Subject: Round mobile base with lidar

Hello,

We supply modules to builders of service robots. They put their own upper works on a driven base, and most don't want to develop one. We need a round lidar mobile robot base that turns on the spot, for about 1,000 a year. We can pay around €900 each, with lidar, computer, battery and charging inlet.

It works indoors on dry floors, at 5 to 35 °C. It carries 50 kg spread over its deck at 0.7 m/s or more, and runs 4 hours at an average of 35 W from its own 12 V supply. Public buildings have 1:12 ramps and bevelled 12.7 mm door sills, and it must cross both with the full load. Glass doors are common, and a lidar misses them, so it must notice glass ahead and behind by other means.

It has to turn between table legs, so nothing may sweep a circle over 460 mm. Height is limited to 260 mm with the lidar, and mass to 17 kg, because one person lifts it into a van.

Our customers' frames use six 10 mm holes in the deck: two on the centre line, 86 mm ahead of and behind the middle, and four at 50 mm fore and aft by 70 mm to each side. From above they need 12 V and 5 V outlets, USB, HDMI and a 25-pole D socket. A stop button there must cut the drive, and releasing it must start nothing.

You are a sheet-metal shop with some machining. Please plan no moulds for pieces over 150 mm across, and final assembly by two people with hand tools.

Regards,
Purchasing, robot modules

**Design reasoning**

**What the floor and the load ask**

Base and payload come to about 64 kg. On a 1:12 ramp the slope takes 64 × 9.81 × 0.083 = 52 N and rolling at 2% about 13 N. On 125 mm wheels that is 65 × 0.0625 / 2 = 2.0 N m each. If a sill unloads both castors, the tyres carry everything, 314 N each.

**Decisions**

1. **Two driven wheels amidships, a castor at each end.** This turns on the spot inside the drum. With one castor only, a load on the castor-free side of the axle would tip the base.

2. **A rocker, so the tyres keep their grip.** With both castors fixed to the body, the drive wheels would hang about 6 mm in the air at the foot of a 1:12 ramp (10.6 mm rise at the front castor × 159/286). Sprung castors would sink by different amounts at 14 and at 64 kg. So a plate round the battery carries both drives and the front castor, and hinges to the floor 70 mm ahead of the axle. The drum rests on the two pivots and the rear castor.
   - With about 60 kg on the drum, the rear castor bears 589 × 70/229 = 180 N and the pivots 409 N. Of that the front castor takes 409 × 70/127 = 225 N. The tyres get the rest plus the rocker's own weight, about 220 N.
   - The ramp's 65 N then needs friction of 0.30.
   - The pivots can't go much further back. With the load's centre 100 mm over the deck, the rear castor lifts at about 41,200/12,500 = 3.3 m/s² of braking, a little above the estimated 2.9 at which the tyres slide.
   - The swing is 4.0° nose up and 7.3° nose down. A ramp needs 3.3° each way.

3. **Motors beside the battery, with belts.** In line with its wheel, each side would need 126.5 mm of motor, 32 of shaft and 33 of bearing block: 383 mm in all. Even a 460 mm base leaves only about 350 between the wheel wells, and the battery would lose its place. So one motor lies ahead of the battery and one behind. Each drives its axle through a 15 mm toothed belt on 22 and 40 teeth.
   - Torque is 1.5 × 40/22 × 0.96 = 2.6 N m rated at the wheel, 4.4 at peak. A 24-tooth motor pulley would give 4 at peak, and climb a sill only with up to about 48 kg.
   - Speed is 200 × 22/40 = 110 rpm, or 0.72 m/s.
   - The motor bracket slides on two dowels, and a screw draws the belt taut.

4. **Axles in their own bearings.** Two 6000 bearings, 18 mm apart, keep wheel load off the gearbox. With 314 N at the tyre, 34 mm outside the outer bearing, that bearing sees 314 × 52/18 = 907 N, and the 10 mm C45 axle 314 × 34/98 = 109 MPa. If the tyre also scrubs sideways with 250 N, at 62.5 mm radius, they see about 1,775 N and 268 MPa. That is inside the bearing's static rating of about 1,960 and the steel's yield of about 340, with little to spare. But the axle turns under this load, and its 10 mm seat meets the 15 mm collar in a sharp corner. Fatigue there has to be worked out before release, and a radius drawn that clears the bearing.

5. **A lithium battery, low in the middle.** Lead-acid costs less, and the 17 kg limit would leave room for 4.2 kg of it. That holds 12 × 14 = 168 Wh, or 4.8 hours at 35 W on paper. But it gives less than its nominal capacity at this rate, and less again at 5 °C: 4.8 × 0.85 × 0.85 = 3.5 hours. A lithium iron phosphate pack of the same outside size holds 12.8 × 15 = 192 Wh and is 2 kg lighter. It needs a charger made for such packs, 14.6 V and 2 A.

6. **A sheet-metal drum.** A moulded body would need a tool over 400 mm across, which the brief rules out. Two rolled steel half-shells, 1.2 mm thick, lap above the wheels. The payload goes mainly through four slotted posts from the deck to the floor; the wall only steadies the deck's edge. The deck is 3 mm aluminium. Even with all 490 N in the middle of its 248 mm span, the section through the port opening has 312 mm left and sees 30,400/468 = 65 MPa on average, against a yield of 193.

7. **Lidar in the middle of the deck, sonars for glass.** The scan plane is 223.5 mm up, 22 over the stop button, the next highest part. Upper works stand over the lidar on legs, which shade narrow sectors. Three sonars look ahead and one behind. They share one window size with the blank, aerial and power plates, so both shells have the same five windows. The aerial's plate is ABS, since metal would screen it.

8. **Ports sunk in the deck.** The panel lies 7 mm below the deck's top, so the sockets stay below an upper frame. The terminals stand 1 mm proud, and the stop button 9.5 mm, for the hand. The button's contact drops the motor relay and clears a latch, which only a new command may set.

**Bought parts**

Gear motors with encoders, belts, pulleys, bearings, castors rated 40 kg, battery, lidar, sonars, computer, switches, sockets and fasteners.

**Cables**

Battery leads are 2.5 mm², motor leads 1.5 mm². Leads from the battery, drives and power plate pass the board tray in rubber grommets. The motor and encoder leads leave the rocker in open bows, which take up its swing. The lidar's lead has its own hole in the deck, beside the frame's six, and its loop lets the deck rise 140 mm before it is unplugged.

**Making, at 1,000 a year**

- Floor, deck, tray, port panel and metal window plates: laser-cut 5052. Plates that take M3 threads are 3 mm, one thread diameter.
- Shells: laser-cut DC01, rolled. Slots at the outer floor screws take up the rolling error.
- Rocker: 8 mm 5052, laser-cut, with a cheek bent down to each pivot. Bush and dowel seats are reamed in one jig after bending, so the bend's error doesn't reach the axles.
- Wheel liners, motor brackets, seam brackets, battery strap and castor mounts: laser and press brake.
- Rim tabs: 12 a base, so 12,000 a year, which suits a small progressive die.
- Posts sawn from profile. Bearing and pivot blocks milled from 6061. Axles, hubs and spacers turned.
- Rims in PA6-GF30 and caps in polycarbonate, injection moulded. Tyres and sonar bezels pressed in rubber. The largest is 125 mm across.
- Power, driver and controller boards: etched and reflowed.
- Aerial plate laser-cut from ABS, battery pad die-cut from foam.

**Assembly**

Clinch nuts, standoffs, inserts, dowels, bushes and bearings are pressed in beforehand, in the workshop.

1. Screw the rear castor's bridge to the floor.
2. Build the rocker on the bench: axle units, motors, belts, front castor hanger. The pivot blocks go on last, as the right one would stand in the belt's way.
3. Lower the rocker onto the floor and bolt its pivot blocks. Fit both castors from below.
4. Add rim tabs, liners, hubs, wheels and caps, then the posts.
5. Stand the battery in, strap it, and add tray, boards and port panel.
6. Fit the plates to the shells. Slide on the rear shell, lower the front one over it, and screw a bracket behind each seam.
7. Screw the lidar to the deck, plug it in, insert the power board's fuse, and close the deck.

Castors are changed from below. The battery comes out only after deck, tray and strap, which is the price of keeping it low and central.

**Check against the brief**

- Swept circle 460 mm: met, 413 over the front sonars.
- Height 260 mm: met, 233.
- Mass 17 kg: estimated at 13.9, of which 0.4 for cables and the boards' parts. To be weighed.
- Payload 50 kg: deck met by calculation. The rocker is the weak spot: in 6 mm sheet it would see an estimated 176 MPa against 193 when the tyres carry everything. In 8 mm the cheeks need a wider bend, which leaves the arms 24 mm at the waist and not 29: 176 × (6/8)² × 29/24 = 120 MPa. To be load-tested.
- Speed 0.7 m/s: met, 0.72 at the motors' rated speed.
- 4 hours at 35 W, 12 V: met by estimate. At 5 °C the pack gives about 192 × 0.85 = 163 Wh, and the base takes 4 × 35 = 140. The other 23 Wh leave the brakes 5.8 W on average. To be tested in the cold.
- Ramp 1:12: met by calculation, 2.0 N m of 2.6.
- Sill 12.7 mm: not shown. At full load from a standstill it asks 4.1 N m, and the 22-tooth motor pulleys give 4 × 24/22 = 4.4. That is little more than the estimate, so the climb is to be tested with 50 kg aboard. If it fails, it takes stronger motors, since 21 teeth would give only 0.69 m/s. The swing suffices by only 0.1° as drawn. The tolerances have to be added up, and the stops set back if they take more.
- Glass: sonars ahead and behind, none at the sides. To be tested.
- Deck holes: met, 10 mm wide, at 86 mm fore and aft on the centre line and at 50 by 70 mm. All six are free for the frame, since the lidar's lead has its own.
- Outlets and sockets: met, with a terminal block each for 12 V and 5 V, three USB sockets, HDMI and the 25-pole D socket, twelve poles of it wired.
- Stop: the circuit is laid out for it; to be tested with the firmware.
- Indoors, 5 to 35 °C: to be tested. The drum is vented and not sealed.
- Moulds and hand tools: met. Hand tools do for final assembly, since all that needs a press is pressed in beforehand.
- €900: not costed. That has to be done before release, brakes included. Flat sheet work, small moulds and shared window size serve it; the lithium pack and the brakes add to the cost.

Two limits must stand in the users' manual. Standing still on a slope is missed: the model has no holding brake, so the base creeps when stopped. Each motor needs a spring-applied brake, which makes it longer, closes once the base has slowed to a creep and holds at least 52 × 0.0625 / 2 = 1.6 N m at the wheel. The room for the longer motors, the bows of their leads and the brakes' supply have to be worked out. And the load belongs in the middle: 50 kg more than about 80 mm off centre can tip the drum onto its stops or unload a tyre, and the drum of an otherwise empty base, about 10 kg, tips with an estimated 10 × 70/130 = 5 kg at the deck's front edge. I have yet to ask the buyer whether the upper works keep their load's centre within 10 mm of the middle and 100 mm over the deck, which keeps the rear castor down even when braking until the tyres slide. If not, pivots and castors must be laid out anew.

I won't release the base without the brakes.

design.py (build123d, millimetres) builds the pieces and their assembly, and ends with product, the parts list, where each made piece names the folder of its shop programs. Its other words: bodies: what moves as one, the first standing still; joins: how the copies of a body hold; joints: a tree, each at 0 in the pose drawn; holds_by: the pair that keeps a setting, or hand, or load; lifted: off the floor for this move; stops: copies that meet at the end of a range; couples: gears, screws, belts and cables; rolls: how it runs on the floor; cables: drawn only; order: each copy with the way it comes from, and how far; show: about six seconds of the product at work; along: threaded on before the wire is fixed; carries: the load of its use; yearly: how many are made in a year; spec: the ratings, loads, sizes and flows of such a product; drives: what moves each axis; tools: tool points with their payload. Part 1 of 4:

FILE: design.py
"""Round two-wheeled robot base with a lidar on its deck. +x is forward, +y left, the origin on the floor under the middle."""

import functools
import math

from build123d import *


# ---- Threads and sheet
PITCH = {2: 0.4, 2.5: 0.45, 3: 0.5, 4: 0.7, 5: 0.8, 6: 1}
CLEAR = {2: 2.4, 2.5: 2.7, 3: 3.4, 4: 4.5, 5: 5.5}
WASHER = {3: (7, 0.5), 4: (9, 0.8)}  # ISO 7089: across, thick
CLINCH_HOLE, CLINCH_BODY = {4: 5.4, 5: 6.4}, {4: (7.9, 2), 5: (8.7, 2)}  # self-clinching nuts: hole; across, high
SHEET, SHEET_BEND = 2, 1.5  # liners and strap: thickness, inner bend radius
PLATE, PLATE_BEND = 3, 3  # motor brackets and castor bridge
TAB_T, TAB_BEND, PANEL_T = 3, 2, 3  # tabs, window plates and port panel give M3 one diameter of thread
EDGE_BREAK, FINGER_HOLE = 0.3, 8  # deck, floor and shells: the outline, and openings wider than a finger's tip, are broken on both faces
SEAT = 0.1  # a flat strip touches the curved wall with its edges, its middle lies this far in

# ---- Drum
DECK_D, DECK_T, DECK_TOP = 400, 3, 192
FLOOR_D, FLOOR_T, FLOOR_Z = 395, 4, 32
FLOOR_TOP, DECK_Z = FLOOR_Z + FLOOR_T, DECK_TOP - DECK_T
WALL_T = 1.2
FRONT_R = 199  # inside of the front shell, which laps over the rear one
REAR_R = FRONT_R - WALL_T
LAP = 2.5  # degrees by which each shell passes the axle
ARCH_W, ARCH_TOP, ARCH_CORNER = 135, 128, 5
WINDOW_W, WINDOW_H, WINDOW_Z, WINDOW_CORNER = 38, 67, 112.5, 2
WINDOW_ANGLES = (-60, -30, 0, 30, 60)  # from the middle of a shell
WINDOW_SCREWS = 75
VENT_D, VENT_Z, VENT_ANGLE = 3, 160, 11.5  # the angle is from the axle
VENT_RINGS = ((0, 1), (5, 6), (10, 12), (15, 18), (20, 20))  # radius, holes
FOOT_ANGLES = (-61.5, -30, 0, 30, 61.5)  # rim tabs on the floor, from the middle of a shell
FOOT_SLOT = 7  # the outer screws sit in slots, which take up the error of rolling
SEAM_Z = (175, 145)
CLIP_ANGLE, CLIP_Z, CLIP_DROP, CLIP_BORE, CLIP_T = -30, 176, 8, 3, 1
LINER_ANGLE = 22.5  # the liner's screws, from the axle
LINER_SCREW_Z = {"rear": (43, 122), "front": (48, 133)}
TAB_W, TAB_FOOT, TAB_H, TAB_IN, TAB_UP = 12, 14, 17, 8, 12  # holes lie TAB_IN from the wall and TAB_UP from the plate
SEAM_OFFSET, SEAM_HEAD, SEAM_L = 11, 32, 49  # the deck's side screws stand behind the seam
SEAM_FOOT = 11.5  # the head leaves room for nuts under the deck's two holes beside it
POST, POST_W, POST_TAP = 124, 20, 14
SLOT_OPEN, SLOT_LIP, SLOT_W, SLOT_DEPTH, POST_CORE = 6.2, 1.8, 11, 6.1, 4.2  # 20 series profile, slot 6
DECK_HOLES = {  # for what the user mounts, by diameter
    10: [(86, 0), (-86, 0), (50, 70), (50, -70), (-50, 70), (-50, -70)],
    6: [(50, 45), (50, -45)],
    4.5: [(96, 148), (96, -148), (-96, 148), (-96, -148), (162, 61), (178, -27)],
    3.4: [(20, 24), (20, -24), (-20, 24), (-20, -24), (18, -41), (-18, -41), (27, 33), (-27, 33), (10, 183), (-10, 183)],
}
SMALL_DECK_HOLES = {diameter: places for diameter, places in DECK_HOLES.items() if diameter < FINGER_HOLE}  # broken from above only
LEAD_HOLE = (30, 73)  # the lidar's lead drops through it, so the user's holes stay free

# ---- Wheel; z runs outward from its middle plane
TYRE_D, TYRE_W, TYRE_SHOULDER, TRACK = 125, 34, 5, 350
AXLE_Z = TYRE_D / 2
TREAD_BLOCKS, TREAD_DEPTH, TREAD_RIB, TREAD_GROOVE = 36, 1.2, 8, 1.5
TYRE_STRETCH, TYRE_KEY = 1, (8, 2.6)  # by so much its bore is smaller in radius than the rim's bed
RIM_R, RIM_BED_R, RIM_FACE, RIM_BACK, RIM_LIP, RIM_WALL = 46, 44.5, 17, -17, 3, 2.2
RIM_ROUND = RIM_WALL / 2  # inside corners of the spokes, the well and the hub's socket
SPOKES, SPOKE_TURN = 5, 100
SPOKE_RIDGE = ((17.2, 4.5, 2), (31, 6.5, 1.8), (43.5, 0.4, 0.15))  # radius, half width, height
EYE_AT, EYE_NOSE, EYE_OUT, EYE_FLARE, EYE_BEVEL, EYE_DEPTH = 30, 10, 41.5, 18, 1.4, 12  # the windows between the spokes
DRAFT, SEAT_DRAFT = 1, 0.5
CAP_D, CAP_EDGE, CAP_DOME, CAP_WALL, CAP_SKIRT, CAP_GRID = 34, 2, 90, 1.6, 6, 3
WELL_D, WELL_FLOOR, WEB_T = 31.4, 6, 3  # the well under the cap
CAP_PLAY, CAP_LEG_W, CAP_LEG_T, CAP_BARB, CAP_NOSE = 0.2, 6, 1.4, 0.6, 3  # two barbed legs catch behind the well's floor
PRY_NOTCH = (5, 1.2)  # in the rim's face, for a screwdriver under the cap's brim: wide, deep
WHEEL_WASHER = (16, 1.2)  # it clamps the rim's web on the hub's face
LIP_LEAN = 0.5  # draft of the rim's lips
HUB_AF, HUB_FACE_D, HUB_BEVEL, HUB_L, HUB_PLAY, BOSS_END = 19, 17, 2.5, 18, 0.2, -12  # the bevel clears the round in the socket

# ---- Drive; U is the distance from the robot's middle plane
BEARING_BORE, BEARING_D, BEARING_W, BEARING_SPLIT = 10, 26, 8, 15.1  # 6000-2Z
SPACER_L, INNER_SPACER_D, OUTER_SPACER_BORE, SPACER_PLAY, SPACER_EDGE = 10, 14, 22, 0.1, 0.3
SPACER_COLLAR_D, SPACER_NECK = OUTER_SPACER_BORE - 0.6, 2  # the inner spacer's collar keeps the two spacers on one axis
BLOCK_U, BLOCK_L, BLOCK_W, BLOCK_TOP, BLOCK_BEVEL, BLOCK_LIP, BLOCK_LIP_D = 116, 33, 44, 18.5, 6, 3, 22
BLOCK_BOLTS, BLOCK_TAP = (30, 18), 13  # across and along the axle
DOWEL_D, DOWEL_L, DOWEL_PITCH, DOWEL_DEPTH, DOWEL_TIGHT, DOWEL_SLIP = 4, 12, 20, 7, 3.97, 4.1
INNER_BEARING_U = BLOCK_U + BLOCK_LIP
OUTER_BEARING_U = INNER_BEARING_U + BEARING_W + SPACER_L
COLLAR_U = OUTER_BEARING_U + BEARING_W
BORE_CLIP = (27.2, 1.3, 1.2)  # DIN 472 26: groove diameter and width, ring thickness
SHAFT_CLIP = (9.6, 1.1, 1)  # DIN 471 10
HUB_U = TRACK / 2 + WELL_FLOOR - WEB_T - HUB_L
AXLE_U, AXLE_END_U, COLLAR_D, HUB_BORE, AXLE_TAP = 87, HUB_U + HUB_L - 0.5, 15, 12, 11
PULLEY_SEAT_D, BEARING_SEAT_D, HUB_SEAT_D, AXLE_FLAT, AXLE_FLAT_L = 9.98, 10.01, 11.97, 4.5, 11  # the bearings' seat is m5
KEY_W, KEY_L, KEY_SHAFT, KEY_HUB, KEY_U = 4, 10, 2.5, 1.8, HUB_U + 8  # DIN 6885 A
LINER_W, LINER_U, LINER_TOP, LINER_EAR, ROOF_W, LINER_RELIEF = ARCH_W, BLOCK_U + BLOCK_L + 2, 138, 4.5, 124, 2
LINER_HOLE, LINER_HOLE_Z, LINER_FOOT, LINER_BOLTS, LINER_BOLT_IN = 32, AXLE_Z + 2, (80, 13), 60, 8  # the axle rises and falls in the hole
BELT_PITCH, BELT_W, BELT_TEETH, BELT_BACK, BELT_LAND, BELT_U = 3, 15, 92, 0.8, 0.38, 105  # HTD 276-3M-15
AXLE_TEETH, MOTOR_TEETH = 40, 22
PULLEY_FACE, PULLEY_FLANGE, PULLEY_HUB = 16.3, 1.2, 7.5
PULLEY_MIDDLE = PULLEY_HUB + PULLEY_FLANGE + PULLEY_FACE / 2
AXLE_PITCH_R, MOTOR_PITCH_R = (teeth * BELT_PITCH / math.tau for teeth in (AXLE_TEETH, MOTOR_TEETH))
BELT_FREE = BELT_TEETH * BELT_PITCH - math.pi * (AXLE_PITCH_R + MOTOR_PITCH_R)
BELT_SPAN = (BELT_FREE + math.sqrt(BELT_FREE**2 - 8 * (AXLE_PITCH_R - MOTOR_PITCH_R) ** 2)) / 4  # where the belt is taut
MOTOR_RISE = 12  # over the axle, so that the rear motor clears the floor as the rocker swings
MOTOR_X, MOTOR_Z, BELT_TILT = math.sqrt(BELT_SPAN**2 - MOTOR_RISE**2), AXLE_Z + MOTOR_RISE, math.degrees(math.asin(MOTOR_RISE / BELT_SPAN))
MOTOR_U, MOTOR_D, GEARBOX_L, CAN_L, ENCODER_L, MOTOR_PILOT, MOTOR_PCD = 90, 42, 41.5, 67, 18, 25, 35
MOTOR_SHAFT_D, MOTOR_SHAFT_L, MOTOR_FLAT, MOTOR_TAP, MOTOR_PLUG_AT, MOTOR_PLUG_H = 8, 32, 3, 8, 8, 4
MOTOR_L = GEARBOX_L + CAN_L + ENCODER_L
BRACKET_W, BRACKET_RISE, BRACKET_DROP, BRACKET_FOOT, BRACKET_CORNER, BRACKET_BEND, BRACKET_BOLTS, BRACKET_BOLT_AT = 46, 26.5, 20, 38, 8, 2, (22, 18), 21
BELT_TRAVEL, GUIDE_PITCH = (-6, 2), 26  # the bracket slides on two dowels; from 4.8 back, the belt passes over the small pulley's flange
BELT_SLIDE, SLIDE_X = BELT_TRAVEL[1] - BELT_TRAVEL[0], MOTOR_X + sum(BELT_TRAVEL) / 2
LUG_X, LUG_AT, LUG_W, LUG_H, TENSION_UP, TENSION_L = 28, 13, 12, 11, 3.7, 16  # a screw in the bracket's lug bears on the rocker's edge and draws the belt taut

# ---- Rocker. It carries both drives and the front castor; the drum rests on its two pivots and on the rear castor.
# The tyres and each castor bear about a third of the weight. The pivots lie so far forward that the rear castor stays down in the hardest stop.
PIVOT_X, PIVOT_Z = 70, 52
ROCKER_T, ROCKER_BEND, ROCKER_CORNER, ROCKER_Z = 8, 12, 3, MOTOR_Z + BRACKET_RISE
ROCKER_TOP, AXLE_DROP = ROCKER_Z + ROCKER_T, ROCKER_Z - AXLE_Z
ROCKER_END, ROCKER_BAY, BAY_BEVEL, ROCKER_TAIL, ROCKER_WINDOW = (110, 100), (62, 94), 14, 50, (36, 66)  # the battery and its strap pass through the bay
ARM_ROOT, ARM_ROUND, WAIST_DIP, WAIST_ROUND = 32, 8, 4, 25  # ahead of the strap's feet each arm widens into the bay; the relief behind its cheek is dished
CHEEK_U, CHEEK_W, CHEEK_END, CHEEK_SHOULDER, CHEEK_RELIEF = 136, 40, 12, 24, 4
BUSH_BORE, BUSH_D, BUSH_L, BUSH_FLANGE = 8, 10, 5.5, (15, 1)
SHOULDER_L, SHOULDER_THREAD, SHOULDER_HEAD, PIVOT_PLAY = 12, (6, 11), (13, 5.5), 0.25  # ISO 7379 8 x 12
PIVOT_BLOCK, PIVOT_BOLTS, PIVOT_U = (36, 25, 16), 24, CHEEK_U - BUSH_FLANGE[1] - PIVOT_PLAY  # long, high, thick
PIVOT_SEAT = (BUSH_BORE + 0.05, SHOULDER_L - ROCKER_T - BUSH_FLANGE[1] - 2 * PIVOT_PLAY)  # the shoulder sinks into the block, so its thread bears no shear

# ---- Castors and battery
CASTOR_X, CASTOR_D, CASTOR_W, CASTOR_H, CASTOR_TRAIL, CASTOR_PLATE, CASTOR_BOLTS, CASTOR_HOLE = 143, 40, 18, 56, 16, 50, 38, 84
CASTOR_SHEET, CASTOR_HUB, CASTOR_RACE, CASTOR_RACE_H, CASTOR_AXLE = 2, 22, 34, 8, 5
BRIDGE_W, BRIDGE_SPAN, BRIDGE_L, BRIDGE_BOLTS, BRIDGE_HOLE = 54, 84, 132, (32, 116), 24
BRIDGE_RISE = CASTOR_H - FLOOR_TOP
HANGER_T, HANGER_BEND = 4, 5
HANGER_DROP = ROCKER_Z - CASTOR_H - HANGER_T
TOE_W, TOE_Z, TOE_RELIEF, TOE_ROOT = 8, 53.7, 2, 14  # a round-ended toe ahead of each of the hanger's legs is the rocker's stop; TOE_Z is the centre of its end
TOE_X = CASTOR_X + BRIDGE_W / 2 + HANGER_T + TOE_W / 2
BATTERY, BATTERY_POLES, BATTERY_POLE_H = (98, 151, 95), (38, -60), 4.5
BATTERY_TOP, BATTERY_PLAY = FLOOR_TOP + BATTERY[2], 1  # it stands on the floor, and lifts out once deck, tray and strap are off
PAD, PAD_CORNER, PAD_SQUEEZE = (36, 140, 10), 4, 3
STRAP_W, STRAP_L, STRAP_BOLTS, STRAP_NOTCH = 56, 184, (42, 173), (30, 7)  # the notches in its feet pass the axles' ends
STRAP_FLAP, FLAP_FLARE = 24, 15  # the flared flaps centre the battery
STRAP_RISE = BATTERY_TOP + PAD[2] - PAD_SQUEEZE - FLOOR_TOP
STRAP_TOP = FLOOR_TOP + STRAP_RISE + SHEET
BLADE, BLADE_EYE, FUSE_HOLDER, FUSE_CAP = (6.3, 8, 0.8), (1.7, 4.5), (15, 10, 7), (13, 6, 10)  # 6.3 mm blade terminals; the fuse sits right on the plus one
BATTERY_LEAD, BATTERY_CORES = 3.4, 7.2
MOTOR_LEAD, MOTOR_CORES, TIE, TIE_HOLE, TIE_PITCH = 2.6, 5, (2.5, 1), 4, 10
TIES = [(x, -20) for x in (-22, 22)]  # they hold the left motor's leads on the strap, in line with its flaps, so the leads cross bends and no cut edge

# ---- Tray and boards
TRAY_Z, TRAY_T, TRAY_CORNER, TRAY_BOLTS, TRAY_POST_AF, TRAY_POST_TAP = 149, 3, 5, (270, 204), 10, 10
TRAY_TOP = TRAY_Z + TRAY_T
TRAY_OUTLINE = [(-170, -76), (-143, -110), (-108, -110), (-100, -116), (100, -116), (108, -110), (143, -110), (151, -55),
                (151, 55), (143, 110), (108, 110), (100, 132), (-100, 132), (-108, 110), (-143, 110), (-170, 76)]  # it lifts out between the deck's posts
TRAY_FRAME = 14  # is left round the window under each of the two large boards
GROMMETS, GROMMET_HOLE, GROMMET_LIP = {"battery": (-116, -91), "plate": (-80, 14), "right": (126, 80), "left": (78, 80)}, 25, 1.8
STANDOFF_L, STANDOFF_D, BOARD_T, BOARD_CORNER, BOARD_HOLE, BOARD_INSET = 10, 4.2, 1.6, 3, 3.2, 4.5
BOARD_Z = TRAY_Z + STANDOFF_L
BOARD_TOP = BOARD_Z + BOARD_T
POWER_BOARD, POWER_AT = (130, 104), (-27, -60)
DRIVER_BOARD, DRIVER_AT = (92, 44), {side: (GROMMETS[side][0], 4) for side in ("right", "left")}  # they lie across the robot, their motor plugs toward the grommets
CONTROLLER_BOARD, CONTROLLER_AT = (100, 64), (-2, 32)
POWER_PLUGS = {"battery": (-65, -31), "right": (65, -30), "left": (65, -14), "button": (-49.5, 46), "meter": (-38, 46), "charge": (-28.5, 46),
               "stop": (-19, 46), "user 12 V": (-8.5, 46), "user 5 V": (18, 46), "lidar": (29, 46), "controller": (45, 46), "computer": (56, 14)}
DRIVER_PLUGS = {"supply": (-46, 0), "motor": (46, 0), "signal": (-25.5, 17)}
CONTROLLER_PLUGS = {"host": (-33, -26), "power": (-14, -26), "sonar 330": (16, -26), "sonar 0": (31, -26), "left driver": (44, -11), "right driver": (44, 11),
                    "sonar 180": (-33, 26), "left encoder": (-18, 26), "computer": (-2, 26), "sonar 30": (16, 26), "right encoder": (31, 26),
                    "expansion 1": (-44, -10), "expansion 2": (-44, 10)}
PLUG_SERIES = {"XH": (2.5, 1.8), "XA": (2.5, 1.8), "PH": (2, 1.4), "ZH": (1.5, 1)}  # JST: pitch, and a single core that its contacts take
PLUG_H, POWER_PLUG_Z, POWER_PLUG_IN = 7, 3, 10  # an upright plug's height; the middle of a lying one, and how far it enters
COMPUTER, COMPUTER_AT, COMPUTER_HOLES = (85, 56), (-20, 100), [(x, y) for x in (-19, 39) for y in (-24.5, 24.5)]  # Raspberry Pi B format
COMPUTER_USB, COMPUTER_HDMI, COMPUTER_POWER, COMPUTER_HEADER, COMPUTER_AERIAL = (-19, -1), 10.5, 32, (10, -24.5), (-12, 16)
ADAPTER, ADAPTER_AT, ADAPTER_HOLES, ADAPTER_SUPPLY = (32, 22), (74, 114), [(-8, 7.5), (8, -7.5)], (3, 7)

# ---- Port panel
PORT_AT, PORT_OPENING, PORT_CORNER = (-139, -8), (58, 124), 3
PANEL, PANEL_TOP = (68, 142), 185
PANEL_POSTS = [(x, y) for x in (-157, -112) for y in (-65, 57)]
PANEL_POST_L, PANEL_POST_TAP = PANEL_TOP - PANEL_T - TRAY_TOP, 8
STOP_AT, STOP_HOLE, STOP_COLLAR, STOP_HEAD, STOP_RISE, STOP_TRAVEL, STOP_DEEP, STOP_TAGS = (-124, -39), 16.2, (18, 7), (24, 5.5), 16.5, 3, 18, 7
STOP_CROWN, STOP_ARROW_R, STOP_ARROW_ARC = 1.5, 8, 80
TERMINAL, TERMINALS_AT, TERMINAL_POLES, TERMINAL_STEM = (15, 29.8, 8), [(-118.5, 24), (-118.5, -6)], 19, (6, 11)
SOCKET_X, USB_Y, HDMI_Y, SOCKET_SCREWS, SOCKET_DEEP = -149, (41, 27.5, 14), 0.5, 29, 18
USB_MOUTH, HDMI_MOUTH = (14.5, 7), (16, 6.5)
DSUB_AT, DSUB_SCREWS, DSUB_SHELL, DSUB_FLANGE, DSUB_CUT = (-152, -33), 47, (8.4, 39, 6), (12.5, 53, 0.8), (11.4, 42)  # D-sub, 25 poles
DSUB_BACK = (10.7, 41.3, 3)  # IEC 60807-3, shell size B: the rear shell, which passes the panel, and its corners

# ---- Window plates and their fittings; y is up from the window's middle
INSERT_PLAY, EAR_W, EAR_L = 0.5, 12, 84  # the ears lie behind the wall
SONAR_ANGLES, POWER_ANGLE = (180, 330, 0, 30), 210
BLANK_ANGLES = (150, 240, 300, 60)
AERIAL_ANGLE, AERIAL, INSERT_D = 120, (12, 46, 0.8), 4  # this window has a plastic plate with the radio's aerial behind it
SONAR_Y, SONAR_PITCH, SONAR_D, SONAR_PROUD, SONAR_BACK, SONAR_PLUG = 2.5, 25, 16, 7.5, 8, (-12, 6)
SONAR_L, SONAR_BOARD, SONAR_SCREWS, SONAR_TAP = 12, (26, 45), 20, 4  # its board is screwed to two blind standoffs
BEZEL_D, BEZEL_H, BEZEL_NECK, BEZEL_LIP, BEZEL_GRIP = 24.5, 7, 19, (21.5, 1.5), 0.3
BUTTON_Y, BUTTON_HOLE, BUTTON_DEEP, BUTTON_TRAVEL = 20.5, 19.2, 37, 2.5
METER_Y, METER_FACE, METER_SCREWS, METER_DEEP = -4.5, (23, 13), 29, 9
JACK_Y, JACK_HOLE, JACK_FLATS, JACK_DEEP, JACK_COLLAR = -23, 12.2, 11.2, 18.5, (15, 2)
NUT_SEAT = 2  # a fitting's nut, as sold, stands this far behind its collar; it is run back to suit the plate

# ---- Lidar
LIDAR_D, LIDAR_H, LIDAR_SPLIT, LIDAR_GAP, LIDAR_BEVEL, LIDAR_TURN = 67, 41, 20.3, 0.8, (4, 2.5), -35
LIDAR_EYES, LIDAR_EYE_H, LIDAR_SCAN, LIDAR_EYE_BACK = ((-17.5, 12), (19, 14)), 9.5, 31.5, 14  # each eye: across, width
LIDAR_SCREW_R, LIDAR_SPINDLE, LIDAR_PLUG_Z = 20, (20, 6), 8.5

UP = (Align.CENTER, Align.CENTER, Align.MIN)
DOWN = (Align.CENTER, Align.CENTER, Align.MAX)
FLIP = Location((0, 0, 0), (180, 0, 0))


# ---------------------------------------------------------------- places and sketches
def polar(angle, radius, z=0):
    return Vector(radius * math.cos(math.radians(angle)), radius * math.sin(math.radians(angle)), z)


def on_wall(angle, radius, z):
    """A place on the drum: z points outward, y up."""
    return Plane(polar(angle, radius, z), x_dir=polar(angle + 90, 1), z_dir=polar(angle, 1)).location


def wall_inside(angle):
    return FRONT_R if polar(angle, 1).X > 0 else REAR_R


def grid(pitches, at=(0, 0)):
    return [(at[0] + i * pitches[0] / 2, at[1] + k * pitches[1] / 2) for i in (-1, 1) for k in (-1, 1)]


def board_holes(size, at=(0, 0)):
    return grid([side - 2 * BOARD_INSET for side in size], at)


def outline(*corners):
    with BuildSketch() as sketch:
        with BuildLine():
            Polyline(*corners, close=True)
        make_face()
    return sketch.sketch


def strip(corners, thickness, radius):
    """The section of a bent strip, from the corners of its middle line."""
    with BuildSketch() as sketch:
        with BuildLine():
            FilletPolyline(*corners, radius=radius + thickness / 2)
        trace(line_width=thickness)
    return sketch.sketch.clean()


def handled(face):
    """The outline of a sheet's face, and those of its openings that a finger enters."""
    return [face.outer_wire(), *(wire for wire in face.inner_wires() if wire.length > math.pi * FINGER_HOLE)]


def cut_edges(sheet):
    return [edge for face in sheet.faces().sort_by(SortBy.AREA)[-2:] for wire in handled(face) for edge in wire.edges()]


HALVES = (180, 0)  # the middles of the rear and the front shell
FEET = [half + angle for half in HALVES for angle in FOOT_ANGLES]
POSTS = grid((2 * POST, 2 * POST))
BOTH = (1, -1)  # the right side; the left one is the same, turned about the middle
BLOCK_MIDDLE = BLOCK_U + BLOCK_L / 2
BLOCK_HOLES = [(s * x, s * y) for s in BOTH for x, y in grid(BLOCK_BOLTS, (0, -BLOCK_MIDDLE))]
DOWEL_HOLES = [(s * x, -s * BLOCK_MIDDLE) for s in BOTH for x in (-DOWEL_PITCH / 2, DOWEL_PITCH / 2)]
BRACKET_HOLES, BRACKET_SLOTS = ([(s * x, s * y) for s in BOTH for x, y in grid(BRACKET_BOLTS, (middle, BRACKET_BOLT_AT - MOTOR_U))] for middle in (MOTOR_X, SLIDE_X))
GUIDE_HOLES = [(s * (SLIDE_X + k * GUIDE_PITCH / 2), s * (BRACKET_BOLT_AT - MOTOR_U)) for s in BOTH for k in BOTH]
BRIDGE_HOLES, HANGER_HOLES = (grid(BRIDGE_BOLTS, (x, 0)) for x in (-CASTOR_X, CASTOR_X))
PIVOT_HOLES = grid((PIVOT_BOLTS, 2 * PIVOT_U - PIVOT_BLOCK[2]), (PIVOT_X, 0))
LINER_HOLES = grid((LINER_BOLTS, 2 * (LINER_U - LINER_BOLT_IN)))
TRAY_POSTS = grid(TRAY_BOLTS)
FOOT_HOLES = [tuple(polar(angle, wall_inside(angle) - SEAT - TAB_IN))[:2] for angle in FEET]
RIM_HOLES = [*(tuple(polar(half, wall_inside(half) - SEAT - TAB_IN))[:2] for half in HALVES), *((-SEAM_OFFSET, s * (REAR_R - SEAT - TAB_IN)) for s in BOTH)]
LIDAR_HOLES = [tuple(polar(angle, LIDAR_SCREW_R))[:2] for angle in (60, 180, 300)]
TIE_HOLES = [(x, y + s * TIE_PITCH / 2) for x, y in TIES for s in BOTH]
SONAR_HOLES = [(s * SONAR_SCREWS / 2, SONAR_Y) for s in BOTH]
BOARD_POSTS = [*board_holes(POWER_BOARD, POWER_AT), *(at for driver in DRIVER_AT.values() for at in board_holes(DRIVER_BOARD[::-1], driver)), *board_holes(CONTROLLER_BOARD, CONTROLLER_AT)]
MODULE_POSTS = [(at[0] + x, at[1] + y) for at, holes in ((COMPUTER_AT, COMPUTER_HOLES), (ADAPTER_AT, ADAPTER_HOLES)) for x, y in holes]
SOCKET_HOLES = [(SOCKET_X + s * SOCKET_SCREWS / 2, y) for y in (*USB_Y, HDMI_Y) for s in BOTH]
DSUB_HOLES = [(DSUB_AT[0], DSUB_AT[1] + s * DSUB_SCREWS / 2) for s in BOTH]


# ---------------------------------------------------------------- drum
def deck_plan():
    with BuildSketch() as plan:
        Circle(DECK_D / 2)
        with Locations(PORT_AT):
            RectangleRounded(*PORT_OPENING, PORT_CORNER, mode=Mode.SUBTRACT)
        for diameter, places in (*DECK_HOLES.items(), (10, [LEAD_HOLE]), (CLEAR[5], POSTS), (CLEAR[3], RIM_HOLES + LIDAR_HOLES)):
            with Locations(*places):
                Circle(diameter / 2, mode=Mode.SUBTRACT)
    return plan.face()


def make_deck():
    with BuildPart() as deck:
        extrude(deck_plan(), amount=DECK_T, dir=(0, 0, 1))
        chamfer(cut_edges(deck), EDGE_BREAK)
        for diameter, places in SMALL_DECK_HOLES.items():
            with Locations(*[(x, y, DECK_T) for x, y in places]):
                CounterSinkHole(diameter / 2, diameter / 2 + EDGE_BREAK, DECK_T, 90)
    return deck.part


def floor_plan():
    with BuildSketch() as plan:
        Circle(FLOOR_D / 2)
        with Locations(*[(0, s * (LINER_U + SHEET + TYRE_W)) for s in BOTH]):
            Rectangle(LINER_W, 2 * TYRE_W, mode=Mode.SUBTRACT)
        fillet(plan.vertices(), 3)
        for diameter, places in ((CASTOR_HOLE, [(s * CASTOR_X, 0) for s in BOTH]), (CLEAR[5], POSTS + PIVOT_HOLES), (CLEAR[4], BRIDGE_HOLES + TRAY_POSTS),
                                 (CLEAR[3], FOOT_HOLES + LINER_HOLES), (CLINCH_HOLE[4], grid(STRAP_BOLTS))):
            with Locations(*places):
                Circle(diameter / 2, mode=Mode.SUBTRACT)
    return plan.face()


def make_floor():
    with BuildPart() as floor:
        extrude(floor_plan(), amount=FLOOR_T, dir=(0, 0, 1))
        chamfer(cut_edges(floor), EDGE_BREAK)
    return floor.part


def arch_angle(inside):
    return math.degrees(math.acos(ARCH_W / 2 / (inside + WALL_T)))


def shell_holes(inside, end):
    """Round holes of a shell: degrees from its middle, height, diameter."""
    holes = [(angle, WINDOW_Z + s * WINDOW_SCREWS / 2, CLEAR[3]) for angle in WINDOW_ANGLES for s in BOTH]
    holes += [(0, FLOOR_TOP + TAB_UP, CLEAR[3]), (0, DECK_Z - TAB_UP, CLEAR[3]), (CLIP_ANGLE, CLIP_Z, CLEAR[3])]
    for s in BOTH:
        holes += [(s * 90, z, CLEAR[3]) for z in SEAM_Z] + [(s * (90 - LINER_ANGLE), z, CLEAR[3]) for z in LINER_SCREW_Z[end]]
        vents = [polar(360 * k / count, radius) for radius, count in VENT_RINGS for k in range(count)]
        holes += [(s * (90 - VENT_ANGLE) + math.degrees(at.X / inside), VENT_Z + at.Y, VENT_D) for at in vents]
    return holes


def shell_slots(inside):
    """The middles of a shell's slots: degrees, height."""
    return [(angle + math.copysign(math.degrees(FOOT_SLOT / 2 / inside), angle), FLOOR_TOP + TAB_UP) for angle in FOOT_ANGLES if angle]


def shell(inside, end):
    with BuildPart() as wall:
        for half, low, high in ((arch_angle(inside), FLOOR_Z, ARCH_TOP), (90 + LAP, ARCH_TOP, DECK_Z)):
            with BuildSketch(Plane.XZ.rotated((0, 0, -half))):
                with Locations((inside, low)):
                    Rectangle(WALL_T, high - low, align=Align.MIN)
            revolve(axis=Axis.Z, revolution_arc=2 * half)
        fillet(wall.edges().filter_by(GeomType.LINE).group_by(Axis.Z)[0], ARCH_CORNER)
        for diameter in (CLEAR[3], VENT_D):
            with Locations(*[on_wall(angle, inside, z) for angle, z, d in shell_holes(inside, end) if d == diameter]):
                Hole(diameter / 2, 2 * WALL_T)
        with BuildSketch(*[on_wall(angle, inside, WINDOW_Z) for angle in WINDOW_ANGLES]):
            RectangleRounded(WINDOW_W, WINDOW_H, WINDOW_CORNER)
        extrude(amount=2 * WALL_T, both=True, mode=Mode.SUBTRACT)
        with BuildSketch(*[on_wall(angle, inside, z) for angle, z in shell_slots(inside)]):
            SlotCenterToCenter(FOOT_SLOT, CLEAR[3])
        extrude(amount=2 * WALL_T, both=True, mode=Mode.SUBTRACT)
        chamfer(cut_edges(wall), EDGE_BREAK)
    return wall.part


def make_rear_shell():
    return shell(REAR_R, "rear")


def make_front_shell():
    return shell(FRONT_R, "front")


def tab_line(foot, height):
    return [(-foot, TAB_T / 2), (-TAB_T / 2, TAB_T / 2), (-TAB_T / 2, height)]


def make_rim_tab():
    with BuildPart() as tab:
        with BuildSketch(Plane.XZ):
            add(strip(tab_line(TAB_FOOT, TAB_H), TAB_T, TAB_BEND))
        extrude(amount=TAB_W / 2, both=True)
        with Locations((-TAB_IN, 0, TAB_T), Location((0, 0, TAB_UP), (0, 90, 0))):
            Hole(3 / 2, TAB_T)
    return tab.part


def make_seam_bracket():
    with BuildPart() as bracket:
        with BuildSketch(Plane.XZ):
            add(strip(tab_line(SEAM_FOOT, SEAM_L), TAB_T, TAB_BEND))
        extrude(amount=TAB_W / 2, both=True)
        with Locations((-SEAM_FOOT, 0, 0)):
            Box(SEAM_FOOT - TAB_T - TAB_BEND, SEAM_HEAD, TAB_T, align=(Align.MIN, Align.CENTER, Align.MIN))
        with Locations(*[(-TAB_IN, s * SEAM_OFFSET, TAB_T) for s in BOTH], *[Location((0, 0, DECK_Z - z), (0, 90, 0)) for z in SEAM_Z]):
            Hole(3 / 2, TAB_T)
    return bracket.part


def liner_line():
    """The middle line of the right liner from above: ear, side, back, side, ear."""
    side, back, halves = (LINER_W + SHEET) / 2, -LINER_U - SHEET / 2, []
    for s, inside in ((-1, REAR_R), (1, FRONT_R)):
        screw, along = polar(LINER_ANGLE - 90, inside - SEAT - SHEET / 2), polar(LINER_ANGLE, 1)
        corner, tip = screw + along * ((side - screw.X) / along.X), screw + along * LINER_EAR
        halves.append([(s * side, back), (s * side, corner.Y), (s * tip.X, tip.Y)])
    return halves[0][::-1] + halves[1]


LINER_EARS = [(270 + s * LINER_ANGLE, z) for s, end in ((-1, "rear"), (1, "front")) for z in LINER_SCREW_Z[end]]
ROOF_R = FLOOR_D / 2 - 0.5


def roof_line():
    return [(-LINER_U - SHEET / 2, LINER_TOP - 4 * SHEET), (-LINER_U - SHEET / 2, LINER_TOP - SHEET / 2), (-FRONT_R, LINER_TOP - SHEET / 2)]


def foot_line():
    return [(-LINER_U - SHEET / 2, FLOOR_TOP + 4 * SHEET), (-LINER_U - SHEET / 2, FLOOR_TOP + SHEET / 2), (LINER_FOOT[1] - LINER_U, FLOOR_TOP + SHEET / 2)]


def liner(left):
    with BuildPart() as well:
        with BuildSketch(Plane.YZ):
            add(strip(roof_line(), SHEET, SHEET_BEND))
        extrude(amount=ROOF_W / 2, both=True)
        Cylinder(ROOF_R, LINER_TOP, align=UP, mode=Mode.INTERSECT)
        with BuildSketch(Plane.YZ):
            add(strip(foot_line(), SHEET, SHEET_BEND))
        extrude(amount=LINER_FOOT[0] / 2, both=True)
        with BuildPart():
            with BuildSketch(Plane.XY.offset(FLOOR_TOP)):
                add(strip(liner_line(), SHEET, SHEET_BEND))
            extrude(amount=LINER_TOP - FLOOR_TOP)
            for width, z in ((ROOF_W, LINER_TOP), (LINER_FOOT[0], FLOOR_TOP)):  # reliefs beside roof and foot
                with Locations((0, -LINER_U, z)):
                    Box(width + 2 * LINER_RELIEF, 4 * SHEET, 6 * SHEET, mode=Mode.SUBTRACT)
        with BuildSketch(Plane.XZ.offset(LINER_U)):
            with Locations((0, LINER_HOLE_Z)):
                Circle(LINER_HOLE / 2)
        extrude(amount=SHEET, mode=Mode.SUBTRACT)
        with Locations(*[on_wall(angle, wall_inside(angle) - SEAT, z) for angle, z in LINER_EARS], *[(x, y, FLOOR_TOP + SHEET) for x, y in LINER_HOLES if y < 0]):
            Hole(3 / 2, SHEET)
        if left:
            mirror(about=Plane.XZ, mode=Mode.REPLACE)
    return well.part


def make_right_liner():
    return liner(False)


def make_left_liner():
    return liner(True)


def post_section():
    half, neck = POST_W / 2, SLOT_OPEN / 2
    lip, floor = half - SLOT_LIP, half - SLOT_DEPTH
    slot = [(half + 1, neck), (lip, neck), (lip, SLOT_W / 2), (SLOT_W / 2 + 1.1, SLOT_W / 2), (floor, floor - 1.1)]
    with BuildSketch() as section:
        RectangleRounded(POST_W, POST_W, 1.5)
        with PolarLocations(0, 4):
            add(outline(*slot, *[(x, -y) for x, y in slot[::-1]]), mode=Mode.SUBTRACT)
        Circle(POST_CORE / 2, mode=Mode.SUBTRACT)
    return section.sketch


def make_post():
    with BuildPart() as post:
        extrude(post_section(), amount=DECK_Z - FLOOR_TOP, dir=(0, 0, 1))
        with Locations(FLIP, (0, 0, DECK_Z - FLOOR_TOP)):
            Hole(5 / 2, POST_TAP)
    return post.part


def make_tray_post():
    with BuildPart() as post:
        with BuildSketch():
            RegularPolygon(TRAY_POST_AF / 2, 6, major_radius=False)
        extrude(amount=TRAY_Z - FLOOR_TOP)
        with Locations(FLIP, (0, 0, TRAY_Z - FLOOR_TOP)):
            Hole(4 / 2, TRAY_POST_TAP)
            Hole((4 - PITCH[4]) / 2, TRAY_POST_TAP + 3 * PITCH[4])
    return post.part


def window_plate(openings=None, ear_hole=3):
    """A plate that lies in a window of the wall, with an ear behind the wall above and below."""
    with BuildPart() as plate:
        with BuildSketch():
            RectangleRounded(WINDOW_W - 2 * INSERT_PLAY, WINDOW_H - 2 * INSERT_PLAY, WINDOW_CORNER)
            RectangleRounded(EAR_W, EAR_L, 3)
            with GridLocations(0, WINDOW_SCREWS, 1, 2):
                Circle(ear_hole / 2, mode=Mode.SUBTRACT)
            if openings:
                add(openings, mode=Mode.SUBTRACT)
        extrude(amount=-PANEL_T)
    return plate.part


def make_blank_plate():
    return window_plate()


def make_aerial_plate():
    return window_plate(ear_hole=INSERT_D)


def make_sonar_plate():
    with BuildSketch() as openings:
        with Locations(*[(0, SONAR_Y + s * SONAR_PITCH / 2) for s in BOTH]):
            Circle(BEZEL_NECK / 2)
        with Locations(*SONAR_HOLES):  # the standoffs' heads lie flush, under the paint
            Circle(STANDOFF_D / 2)
    return window_plate(openings.sketch)


def make_power_plate():
    with BuildSketch() as openings:
        with Locations((0, JACK_Y)):  # two flats keep the socket from turning
            Circle(JACK_HOLE / 2)
            Rectangle(2 * JACK_HOLE, JACK_FLATS, mode=Mode.INTERSECT)
        with Locations((0, BUTTON_Y)):
            Circle(BUTTON_HOLE / 2)
        with Locations((0, METER_Y)):
            Rectangle(METER_FACE[0] + 0.4, METER_FACE[1] + 0.4)
            with GridLocations(METER_SCREWS, 0, 2, 1):
                Circle(CLEAR[2] / 2)
    return window_plate(openings.sketch)


def make_sonar_bezel():
    bore, (lip_d, lip_t) = (SONAR_D - BEZEL_GRIP) / 2, BEZEL_LIP
    with BuildPart() as bezel:
        with BuildSketch(Plane.XZ):
            with BuildLine():
                Polyline((bore + 0.8, BEZEL_H), (bore, BEZEL_H), (bore, -PANEL_T - lip_t), (BEZEL_NECK / 2, -PANEL_T - lip_t), (lip_d / 2, -PANEL_T - 0.5),
                         (lip_d / 2, -PANEL_T), (BEZEL_NECK / 2, -PANEL_T), (BEZEL_NECK / 2, 0), (BEZEL_D / 2, 0))
                TangentArc((BEZEL_D / 2, 0), (bore + 0.8, BEZEL_H), tangent=(0, 1))
            make_face()
        revolve(axis=Axis.Z)
    return bezel.part


def make_port_panel():
    with BuildPart() as panel:
        with BuildSketch():
            with Locations(PORT_AT):
                RectangleRounded(*PANEL, PORT_CORNER)
            stems = [(x, y + s * TERMINAL_POLES / 2) for x, y in TERMINALS_AT for s in BOTH]
            for diameter, places in ((STOP_HOLE, [STOP_AT]), (TERMINAL_STEM[0] + 0.5, stems), (CLEAR[3], PANEL_POSTS + SOCKET_HOLES), (3, TERMINALS_AT + DSUB_HOLES)):
                with Locations(*places):
                    Circle(diameter / 2, mode=Mode.SUBTRACT)
            with Locations(*[(SOCKET_X, y) for y in USB_Y]):
                RectangleRounded(USB_MOUTH[0] + 1, USB_MOUTH[1] + 1, 1, mode=Mode.SUBTRACT)
            with Locations((SOCKET_X, HDMI_Y)):
                RectangleRounded(HDMI_MOUTH[0] + 1, HDMI_MOUTH[1] + 1, 3, mode=Mode.SUBTRACT)
            with Locations(DSUB_AT):
                RectangleRounded(*DSUB_CUT, 2, mode=Mode.SUBTRACT)
        extrude(amount=-PANEL_T)
    return panel.part


# ---------------------------------------------------------------- wheel
def eye(grow=0.0):
    """The outline of a window between two spokes, along +x."""
    nose = Vector(EYE_AT, 0) + polar(90 + EYE_FLARE, EYE_NOSE + grow)
    far = nose + polar(EYE_FLARE, RIM_R - EYE_NOSE)
    with BuildSketch() as sketch:
        with BuildLine():
            ThreePointArc(nose, (EYE_AT - EYE_NOSE - grow, 0), (nose.X, -nose.Y))
            Polyline(nose, far, (far.X, -far.Y), (nose.X, -nose.Y))
        make_face()
        Circle(EYE_OUT + grow, mode=Mode.INTERSECT)
    return sketch.sketch


def eyes(grow, depth, draft=DRAFT):
    """The rooms of all five windows, from the rim's face inward."""
    with BuildPart() as room:
        with BuildSketch(Plane.XY.offset(RIM_FACE)):
            add(eye(grow))
        with BuildSketch(Plane.XY.offset(RIM_FACE - depth)):
            add(eye(grow - depth * math.tan(math.radians(draft))))
        loft(ruled=True)
    return [room.part.rotate(Axis.Z, 360 * (k + 0.5) / SPOKES) for k in range(SPOKES)]


def eye_walls():
    """The rim's skin with the walls of the five windows behind it, rounded where they meet."""
    with BuildPart() as walls:
        with Locations((0, 0, RIM_FACE)):
            Cylinder(RIM_R + RIM_WALL, RIM_WALL, align=DOWN)
        with BuildSketch(Plane.XY.offset(RIM_FACE)):
            with PolarLocations(0, SPOKES, 180 / SPOKES):
                add(eye(RIM_WALL))
        extrude(amount=-EYE_DEPTH, taper=DRAFT)
        underside = walls.faces().filter_by(Plane.XY).group_by(Axis.Z)[1][0]
        fillet(underside.inner_wires().edges(), RIM_ROUND)
    return walls.part


def tyre_keys():  # two bars across the bed, which drive the tyre
    with BuildPart() as keys:
        with BuildSketch(Plane.XY.offset(RIM_BACK + RIM_LIP)):
            with PolarLocations(RIM_BED_R, 2):
                Trapezoid(*TYRE_KEY, 80, rotation=-90)
        extrude(amount=RIM_FACE - RIM_BACK - 2 * RIM_LIP)
    return keys.part


CAP_SEAT_R = WELL_D / 2 - math.tan(math.radians(SEAT_DRAFT)) * (RIM_FACE - WELL_FLOOR)  # the well at its floor
CAP_REACH, CAP_SLOT_W = RIM_FACE - WELL_FLOOR + WEB_T, CAP_LEG_W + 4 * CAP_PLAY


def make_rim():
    slope = math.tan(math.radians(DRAFT))
    web, skin = WELL_FLOOR - WEB_T, RIM_FACE - RIM_WALL
    barrel, boss, well = RIM_BED_R - RIM_WALL, HUB_AF / 2 + 1.5 * RIM_WALL, WELL_D / 2 + 1.25 * RIM_WALL
    with BuildPart() as rim:
        with BuildSketch(Plane.XZ):  # the blank, with the tyre's bed between two lips
            add(outline((0, RIM_BACK), (RIM_R, RIM_BACK), (RIM_R, RIM_BACK + RIM_LIP), (RIM_BED_R, RIM_BACK + RIM_LIP + LIP_LEAN),
                        (RIM_BED_R, RIM_FACE - RIM_LIP - LIP_LEAN), (RIM_R, RIM_FACE - RIM_LIP), (RIM_R, RIM_FACE - 0.8), (RIM_R - 0.8, RIM_FACE), (0, RIM_FACE)))
        revolve(axis=Axis.Z)
        add(tyre_keys())
        with BuildPart(mode=Mode.SUBTRACT):  # cored out from behind, round the windows' walls, the well and the boss
            with BuildSketch(Plane.XZ.rotated((0, 0, 180 / SPOKES))) as hollow:
                add(outline((0, RIM_BACK), (barrel, RIM_BACK), (barrel + slope * RIM_BACK, 0), (barrel - 2 * slope * (skin - RIM_BACK), skin), (well + slope * (skin - web), skin), (well, web),
                            (boss, web), (boss - slope * (web - BOSS_END), BOSS_END), (0, BOSS_END)))
                fillet(hollow.vertices().filter_by_position(Axis.Y, web, skin), RIM_WALL / 3)
            revolve(axis=Axis.Z)
            add(eye_walls(), mode=Mode.SUBTRACT)
        with BuildPart(mode=Mode.PRIVATE) as gusset:
            for radius, low in ((boss - 1, BOSS_END + 1), (well - 1, web - 1)):
                with BuildSketch(Plane.YZ.offset(radius)):
                    add(outline((-0.5, low), (0.5, low), (0.8, web + 1), (-0.8, web + 1)))
            loft(ruled=True)
        with PolarLocations(0, 6, 30):
            add(gusset.part)
        add(eyes(0, EYE_DEPTH), mode=Mode.SUBTRACT)
        add(eyes(EYE_BEVEL, 2 * EYE_BEVEL, 35), mode=Mode.SUBTRACT)
        with BuildPart(mode=Mode.PRIVATE) as ridge:
            for radius, half, height in SPOKE_RIDGE:
                with BuildSketch(Plane.YZ.offset(radius)):
                    add(outline((-half, RIM_FACE), (half, RIM_FACE), (0, RIM_FACE + height)))
            loft(ruled=True)
        with PolarLocations(0, SPOKES):
            add(ridge.part)
        with BuildPart(mode=Mode.SUBTRACT) as room:  # the well; its floor is rounded except at the cap's legs
            with Locations((0, 0, WELL_FLOOR)):
                cone = Cone(CAP_SEAT_R, WELL_D / 2, RIM_FACE - WELL_FLOOR, align=UP)
            fillet(room.edges().sort_by(Axis.Z)[0], RIM_ROUND)
            add(cone & Box(CAP_D, CAP_SLOT_W, TYRE_W, mode=Mode.PRIVATE))
        with Locations((-CAP_D / 2, 0, RIM_FACE)):  # from a window to one of the cap's legs
            Box(2 * PRY_NOTCH[0], *PRY_NOTCH, align=DOWN, mode=Mode.SUBTRACT)
        with BuildSketch(Plane.XY.offset(WELL_FLOOR)):  # slots for the cap's legs
            Circle(CAP_SEAT_R)
            Circle(CAP_SEAT_R - CAP_LEG_T - CAP_BARB - 2 * CAP_PLAY, mode=Mode.SUBTRACT)
            Rectangle(WELL_D, CAP_SLOT_W, mode=Mode.INTERSECT)
        extrude(amount=-2 * WEB_T, mode=Mode.SUBTRACT)
        with BuildPart(mode=Mode.SUBTRACT) as socket:  # for the hub
            with BuildSketch(Plane.XY.offset(web)):
                RegularPolygon((HUB_AF + HUB_PLAY) / 2, 6, major_radius=False)
            extrude(amount=BOSS_END - web, taper=-SEAT_DRAFT)
            fillet(socket.edges().group_by(Axis.Z)[-1], RIM_ROUND)
        Cylinder(CLEAR[4] / 2, TYRE_W, mode=Mode.SUBTRACT)
    return rim.part


def make_tyre():
    half, crown, bed, lip = TYRE_W / 2, TYRE_D / 2, RIM_BED_R - TYRE_STRETCH, RIM_R
    inner, outer, lean = RIM_BACK + RIM_LIP, RIM_FACE - RIM_LIP, LIP_LEAN * (lip - bed) / (lip - RIM_BED_R)
    with BuildPart() as tyre:
        with BuildSketch(Plane.XZ) as section:
            add(outline((bed, inner + lean), (lip, inner), (lip, -half), (crown, -half), (crown, half), (lip + 2, half), (lip, half - 1), (lip, outer), (bed, outer - lean)))
            fillet(section.vertices().group_by(Axis.X)[-1], TYRE_SHOULDER)
            with Locations(*[(crown, s * (TREAD_RIB + TREAD_GROOVE) / 2) for s in BOTH]):  # two grooves round the tread
                Trapezoid(1.3 * TREAD_GROOVE, 2 * TREAD_DEPTH, 80, rotation=90, mode=Mode.SUBTRACT)
            with Locations(*[(lip + at, half + 0.3) for at in (6, 10)]):  # rings on the side wall
                Circle(0.6, mode=Mode.SUBTRACT)
        revolve(axis=Axis.Z)
        add(tyre_keys(), mode=Mode.SUBTRACT)
        start = (TREAD_RIB + TREAD_GROOVE) / 2
        with BuildPart(mode=Mode.PRIVATE) as notch:  # notches between the blocks open toward the shoulder
            with BuildSketch(Plane.YZ.offset(crown - TREAD_DEPTH + 0.1)):
                add(outline((-0.6, start), (0.6, start), (3, half), (-0.8, half)))
            extrude(amount=TREAD_DEPTH)
        for side, turn in ((notch.part, 0), (notch.part.mirror(Plane.XY), 180 / TREAD_BLOCKS)):
            with PolarLocations(0, TREAD_BLOCKS, turn):
                add(side, mode=Mode.SUBTRACT)
    return tyre.part

def make_hub_cap():
    radius, skirt, barb = CAP_D / 2, CAP_SEAT_R - CAP_PLAY, CAP_SEAT_R + CAP_BARB
    centre = CAP_EDGE - math.sqrt(CAP_DOME**2 - radius**2)
    lean, tip = math.tan(math.radians(SEAT_DRAFT)), -CAP_REACH - CAP_BARB - CAP_NOSE
    inner = skirt - CAP_LEG_T
    hollow = inner - lean * (CAP_REACH + CAP_EDGE - CAP_WALL)
    with BuildPart() as cap:
        with BuildSketch(Plane.XZ) as section:
            add(outline((0, 2 * CAP_EDGE), (radius - 2.3, 2 * CAP_EDGE), (radius, CAP_EDGE - 0.5), (radius, 0), (skirt, 0),
                        (skirt, CAP_PLAY - CAP_REACH), (barb, -CAP_REACH - CAP_BARB), (barb, -CAP_REACH - CAP_BARB - 0.5), (skirt - CAP_BARB, tip),  # the barb's back slopes 45 degrees, so it lets go
                        (inner - lean * (tip + CAP_REACH), tip), (hollow, CAP_EDGE - CAP_WALL), (hollow / 3, CAP_WALL), (0, CAP_WALL)))
            fillet(section.vertices().sort_by_distance((hollow, CAP_EDGE - CAP_WALL))[0], CAP_WALL / 2)
        revolve(axis=Axis.Z)
        with BuildSketch(Plane.YZ):  # below the skirt only the two legs are left
            for s in BOTH:
                add(outline((s * CAP_LEG_W / 2, -CAP_SKIRT), (s * CAP_D, -CAP_SKIRT), (s * CAP_D, tip), (s * (CAP_LEG_W / 2 - 0.4), tip)))
        extrude(amount=CAP_D, both=True, mode=Mode.SUBTRACT)
        with Locations((0, 0, centre)):
            Sphere(CAP_DOME, rotation=(90, 0, 0), mode=Mode.INTERSECT)
        with BuildPart(mode=Mode.PRIVATE) as grooves:  # the reflector's grid
            for x in [CAP_GRID * (k - 4.5) for k in range(10)]:
                crest = math.sqrt(CAP_DOME**2 - x**2)
                with BuildSketch(Plane((0, 0, centre), (1, 0, 0), (0, -1, 0)).rotated((-12, 0, 0))):
                    add(outline((x, crest - 0.25), (x + 0.8, crest + 0.35), (x - 0.8, crest + 0.35)))
                revolve(axis=Axis((0, 0, centre), (1, 0, 0)), revolution_arc=24)
        with Locations((0, 0, 0), Location((0, 0, 0.08), (0, 0, 90))):
            add(grooves.part, mode=Mode.SUBTRACT)
    return cap.part


# ---------------------------------------------------------------- drive
EDGE = 0.5  # lead-in chamfers
AXLE_STEPS = ((AXLE_U, PULLEY_SEAT_D), (INNER_BEARING_U - SHAFT_CLIP[1], SHAFT_CLIP[0]), (INNER_BEARING_U, BEARING_SEAT_D), (COLLAR_U, COLLAR_D), (HUB_U, HUB_SEAT_D), (AXLE_END_U, 0))


def make_axle():
    with BuildPart() as axle:
        for (start, diameter), (end, _) in zip(AXLE_STEPS, AXLE_STEPS[1:]):
            with Locations((0, 0, start)):
                Cylinder(diameter / 2, end - start, align=UP)
        rims = axle.edges().filter_by(GeomType.CIRCLE)
        chamfer([rims.sort_by(Axis.Z)[0], rims.sort_by(Axis.Z)[-1], *rims.group_by(SortBy.RADIUS)[-1]], EDGE)
        with Locations((AXLE_FLAT, 0, AXLE_U)):  # flat for the pulley's set screw
            Box(BEARING_BORE, BEARING_BORE, AXLE_FLAT_L, align=(Align.MIN, Align.CENTER, Align.MIN), mode=Mode.SUBTRACT)
        with BuildSketch(Plane.YZ.offset(HUB_BORE / 2 - KEY_SHAFT)):
            with Locations((0, KEY_U)):
                SlotOverall(KEY_L, KEY_W, rotation=90)
        extrude(amount=KEY_W, mode=Mode.SUBTRACT)
        with Locations((0, 0, AXLE_END_U)):
            Hole(4 / 2, AXLE_TAP)
            Hole((4 - PITCH[4]) / 2, AXLE_TAP + 3 * PITCH[4])
    return axle.part


def make_wheel_hub():
    with BuildPart() as hub:
        Cylinder(HUB_FACE_D / 2 + HUB_BEVEL, HUB_L, align=UP)
        chamfer(hub.edges().filter_by(GeomType.CIRCLE), HUB_BEVEL)
        with BuildSketch():
            RegularPolygon(HUB_AF / 2, 6, major_radius=False)
        extrude(amount=HUB_L, mode=Mode.INTERSECT)
        Cylinder(HUB_BORE / 2, HUB_L, align=UP, mode=Mode.SUBTRACT)
        chamfer(hub.edges().filter_by(GeomType.CIRCLE).group_by(SortBy.RADIUS)[0], EDGE)
        Box(HUB_BORE / 2 + KEY_HUB, KEY_W, HUB_L, align=(Align.MIN, Align.CENTER, Align.MIN), mode=Mode.SUBTRACT)
    return hub.part


def spacer(outside, bore, length):
    with BuildPart() as ring:
        Cylinder(outside / 2, length, align=UP)
        Cylinder(bore / 2, length, align=UP, mode=Mode.SUBTRACT)
        chamfer(ring.edges().filter_by(GeomType.CIRCLE), SPACER_EDGE)
    return ring.part


def make_inner_spacer():
    with BuildPart() as ring:
        add(spacer(INNER_SPACER_D, BEARING_BORE + SPACER_PLAY, SPACER_L))
        with Locations((0, 0, SPACER_NECK)):
            add(spacer(SPACER_COLLAR_D, BEARING_BORE + SPACER_PLAY, SPACER_L - 2 * SPACER_NECK))
    return ring.part


def make_outer_spacer():  # shorter than the inner one, so that the two bearings are never wedged apart
    return spacer(BEARING_D - SPACER_PLAY, OUTER_SPACER_BORE, SPACER_L - SPACER_PLAY)


BLOCK_OUTLINE = [(s * x, y) for s, order in ((1, 1), (-1, -1)) for x, y in ((BLOCK_W / 2, -AXLE_DROP), (BLOCK_W / 2, BLOCK_TOP - BLOCK_BEVEL), (BLOCK_W / 2 - BLOCK_BEVEL, BLOCK_TOP))[::order]]


def make_bearing_block():
    base = Plane((0, -AXLE_DROP, BLOCK_L / 2), (1, 0, 0), (0, -1, 0))
    with BuildPart() as block:
        extrude(outline(*BLOCK_OUTLINE), amount=BLOCK_L, dir=(0, 0, 1))
        with Locations((0, 0, BLOCK_L)):
            Hole(BLOCK_LIP_D / 2)
            CounterSinkHole(BEARING_D / 2, BEARING_D / 2 + EDGE, BLOCK_L - BLOCK_LIP, 90)
        with Locations((0, 0, COLLAR_U - BLOCK_U)):
            Cylinder(BORE_CLIP[0] / 2, BORE_CLIP[1], align=UP, mode=Mode.SUBTRACT)
        with Locations(base):
            with GridLocations(*BLOCK_BOLTS, 2, 2):
                Hole(5 / 2, BLOCK_TAP)
                Hole((5 - PITCH[5]) / 2, BLOCK_TAP + 3 * PITCH[5])
            with GridLocations(DOWEL_PITCH, 0, 2, 1):
                CounterSinkHole(DOWEL_SLIP / 2, DOWEL_D / 2 + EDGE, DOWEL_DEPTH, 90)
                Hole((DOWEL_D - 0.2) / 2, DOWEL_DEPTH + 1)
    return block.part


BRACKET_LINE = [(-BRACKET_DROP, PLATE / 2), (BRACKET_RISE - PLATE / 2, PLATE / 2), (BRACKET_RISE - PLATE / 2, -BRACKET_FOOT)]
LUG_LINE = [(BRACKET_W / 2, BRACKET_RISE - PLATE / 2), (LUG_X + PLATE / 2, BRACKET_RISE - PLATE / 2), (LUG_X + PLATE / 2, BRACKET_RISE + LUG_H)]
MOTOR_HOLES = [tuple(polar(45 + 90 * k, MOTOR_PCD / 2))[:2] for k in range(4)]
PILOT_HOLE = MOTOR_PILOT + 0.2


def make_motor_bracket():
    with BuildPart() as bracket:
        with BuildSketch(Plane.YZ):
            add(strip(BRACKET_LINE, PLATE, BRACKET_BEND))
        extrude(amount=BRACKET_W / 2, both=True)
        fillet(bracket.edges().filter_by(Axis.Z).group_by(Axis.Y)[0], BRACKET_CORNER)
        with BuildSketch(Plane.XY.offset(-LUG_AT)):
            add(strip(LUG_LINE, PLATE, BRACKET_BEND))
        extrude(amount=LUG_W / 2, both=True)
        with Locations(Location((LUG_X + PLATE, BRACKET_RISE + TENSION_UP, -LUG_AT), (0, 90, 0))):
            Hole(3 / 2, PLATE)
        with Locations((0, 0, PLATE)):
            Hole(PILOT_HOLE / 2, PLATE)
            with Locations(*MOTOR_HOLES):
                Hole(CLEAR[4] / 2, PLATE)
        with BuildSketch(Plane((0, BRACKET_RISE, -BRACKET_BOLT_AT), (1, 0, 0), (0, -1, 0))):
            with GridLocations(*BRACKET_BOLTS, 2, 2):
                Circle(CLINCH_HOLE[4] / 2)
            with GridLocations(GUIDE_PITCH, 0, 2, 1):
                SlotCenterToCenter(BELT_SLIDE, DOWEL_SLIP)
        extrude(amount=PLATE, mode=Mode.SUBTRACT)
    return bracket.part


SEAT_X, CHEEK_ROOT = BLOCK_W / 2 + 1, CHEEK_U - ROCKER_BEND - CHEEK_RELIEF
WAIST = ((SEAT_X + PIVOT_X - CHEEK_W / 2) / 2, CHEEK_ROOT - WAIST_DIP)
ARM_EDGE = [(ARM_ROOT, ROCKER_BAY[1]), *((x, ROCKER_BAY[1] - BAY_BEVEL) for x in (ARM_ROOT + BAY_BEVEL, ROCKER_BAY[0]))]


def rocker_outline():
    """Two arms beside the battery, joined in front of it; the left one runs on to the rear motor."""
    (end_x, end_y), (bay_x, bay_y), seat, root, edge = ROCKER_END, ROCKER_BAY, SEAT_X, CHEEK_ROOT, BLOCK_U + BLOCK_L
    cheek = [(PIVOT_X + s * CHEEK_W / 2, y) for s in (-1, 1) for y in (root + CHEEK_RELIEF, root)[::s]]
    outer = [(-seat, edge), (seat, edge), (seat, root), WAIST, *cheek, (PIVOT_X + CHEEK_W / 2 + ROCKER_T, root), (end_x, end_y), (end_x, BRIDGE_L / 2), (CASTOR_X + BRIDGE_W / 2, BRIDGE_L / 2)]
    tail = [(-end_x, end_y), (-end_x, ROCKER_TAIL), (-bay_x, ROCKER_TAIL), (-bay_x, bay_y - BAY_BEVEL), (BAY_BEVEL - bay_x, bay_y)]
    return [*((x, -y) for x, y in outer), *outer[::-1], *tail, *ARM_EDGE, *((x, -y) for x, y in ARM_EDGE[::-1]), (-seat, -bay_y)]
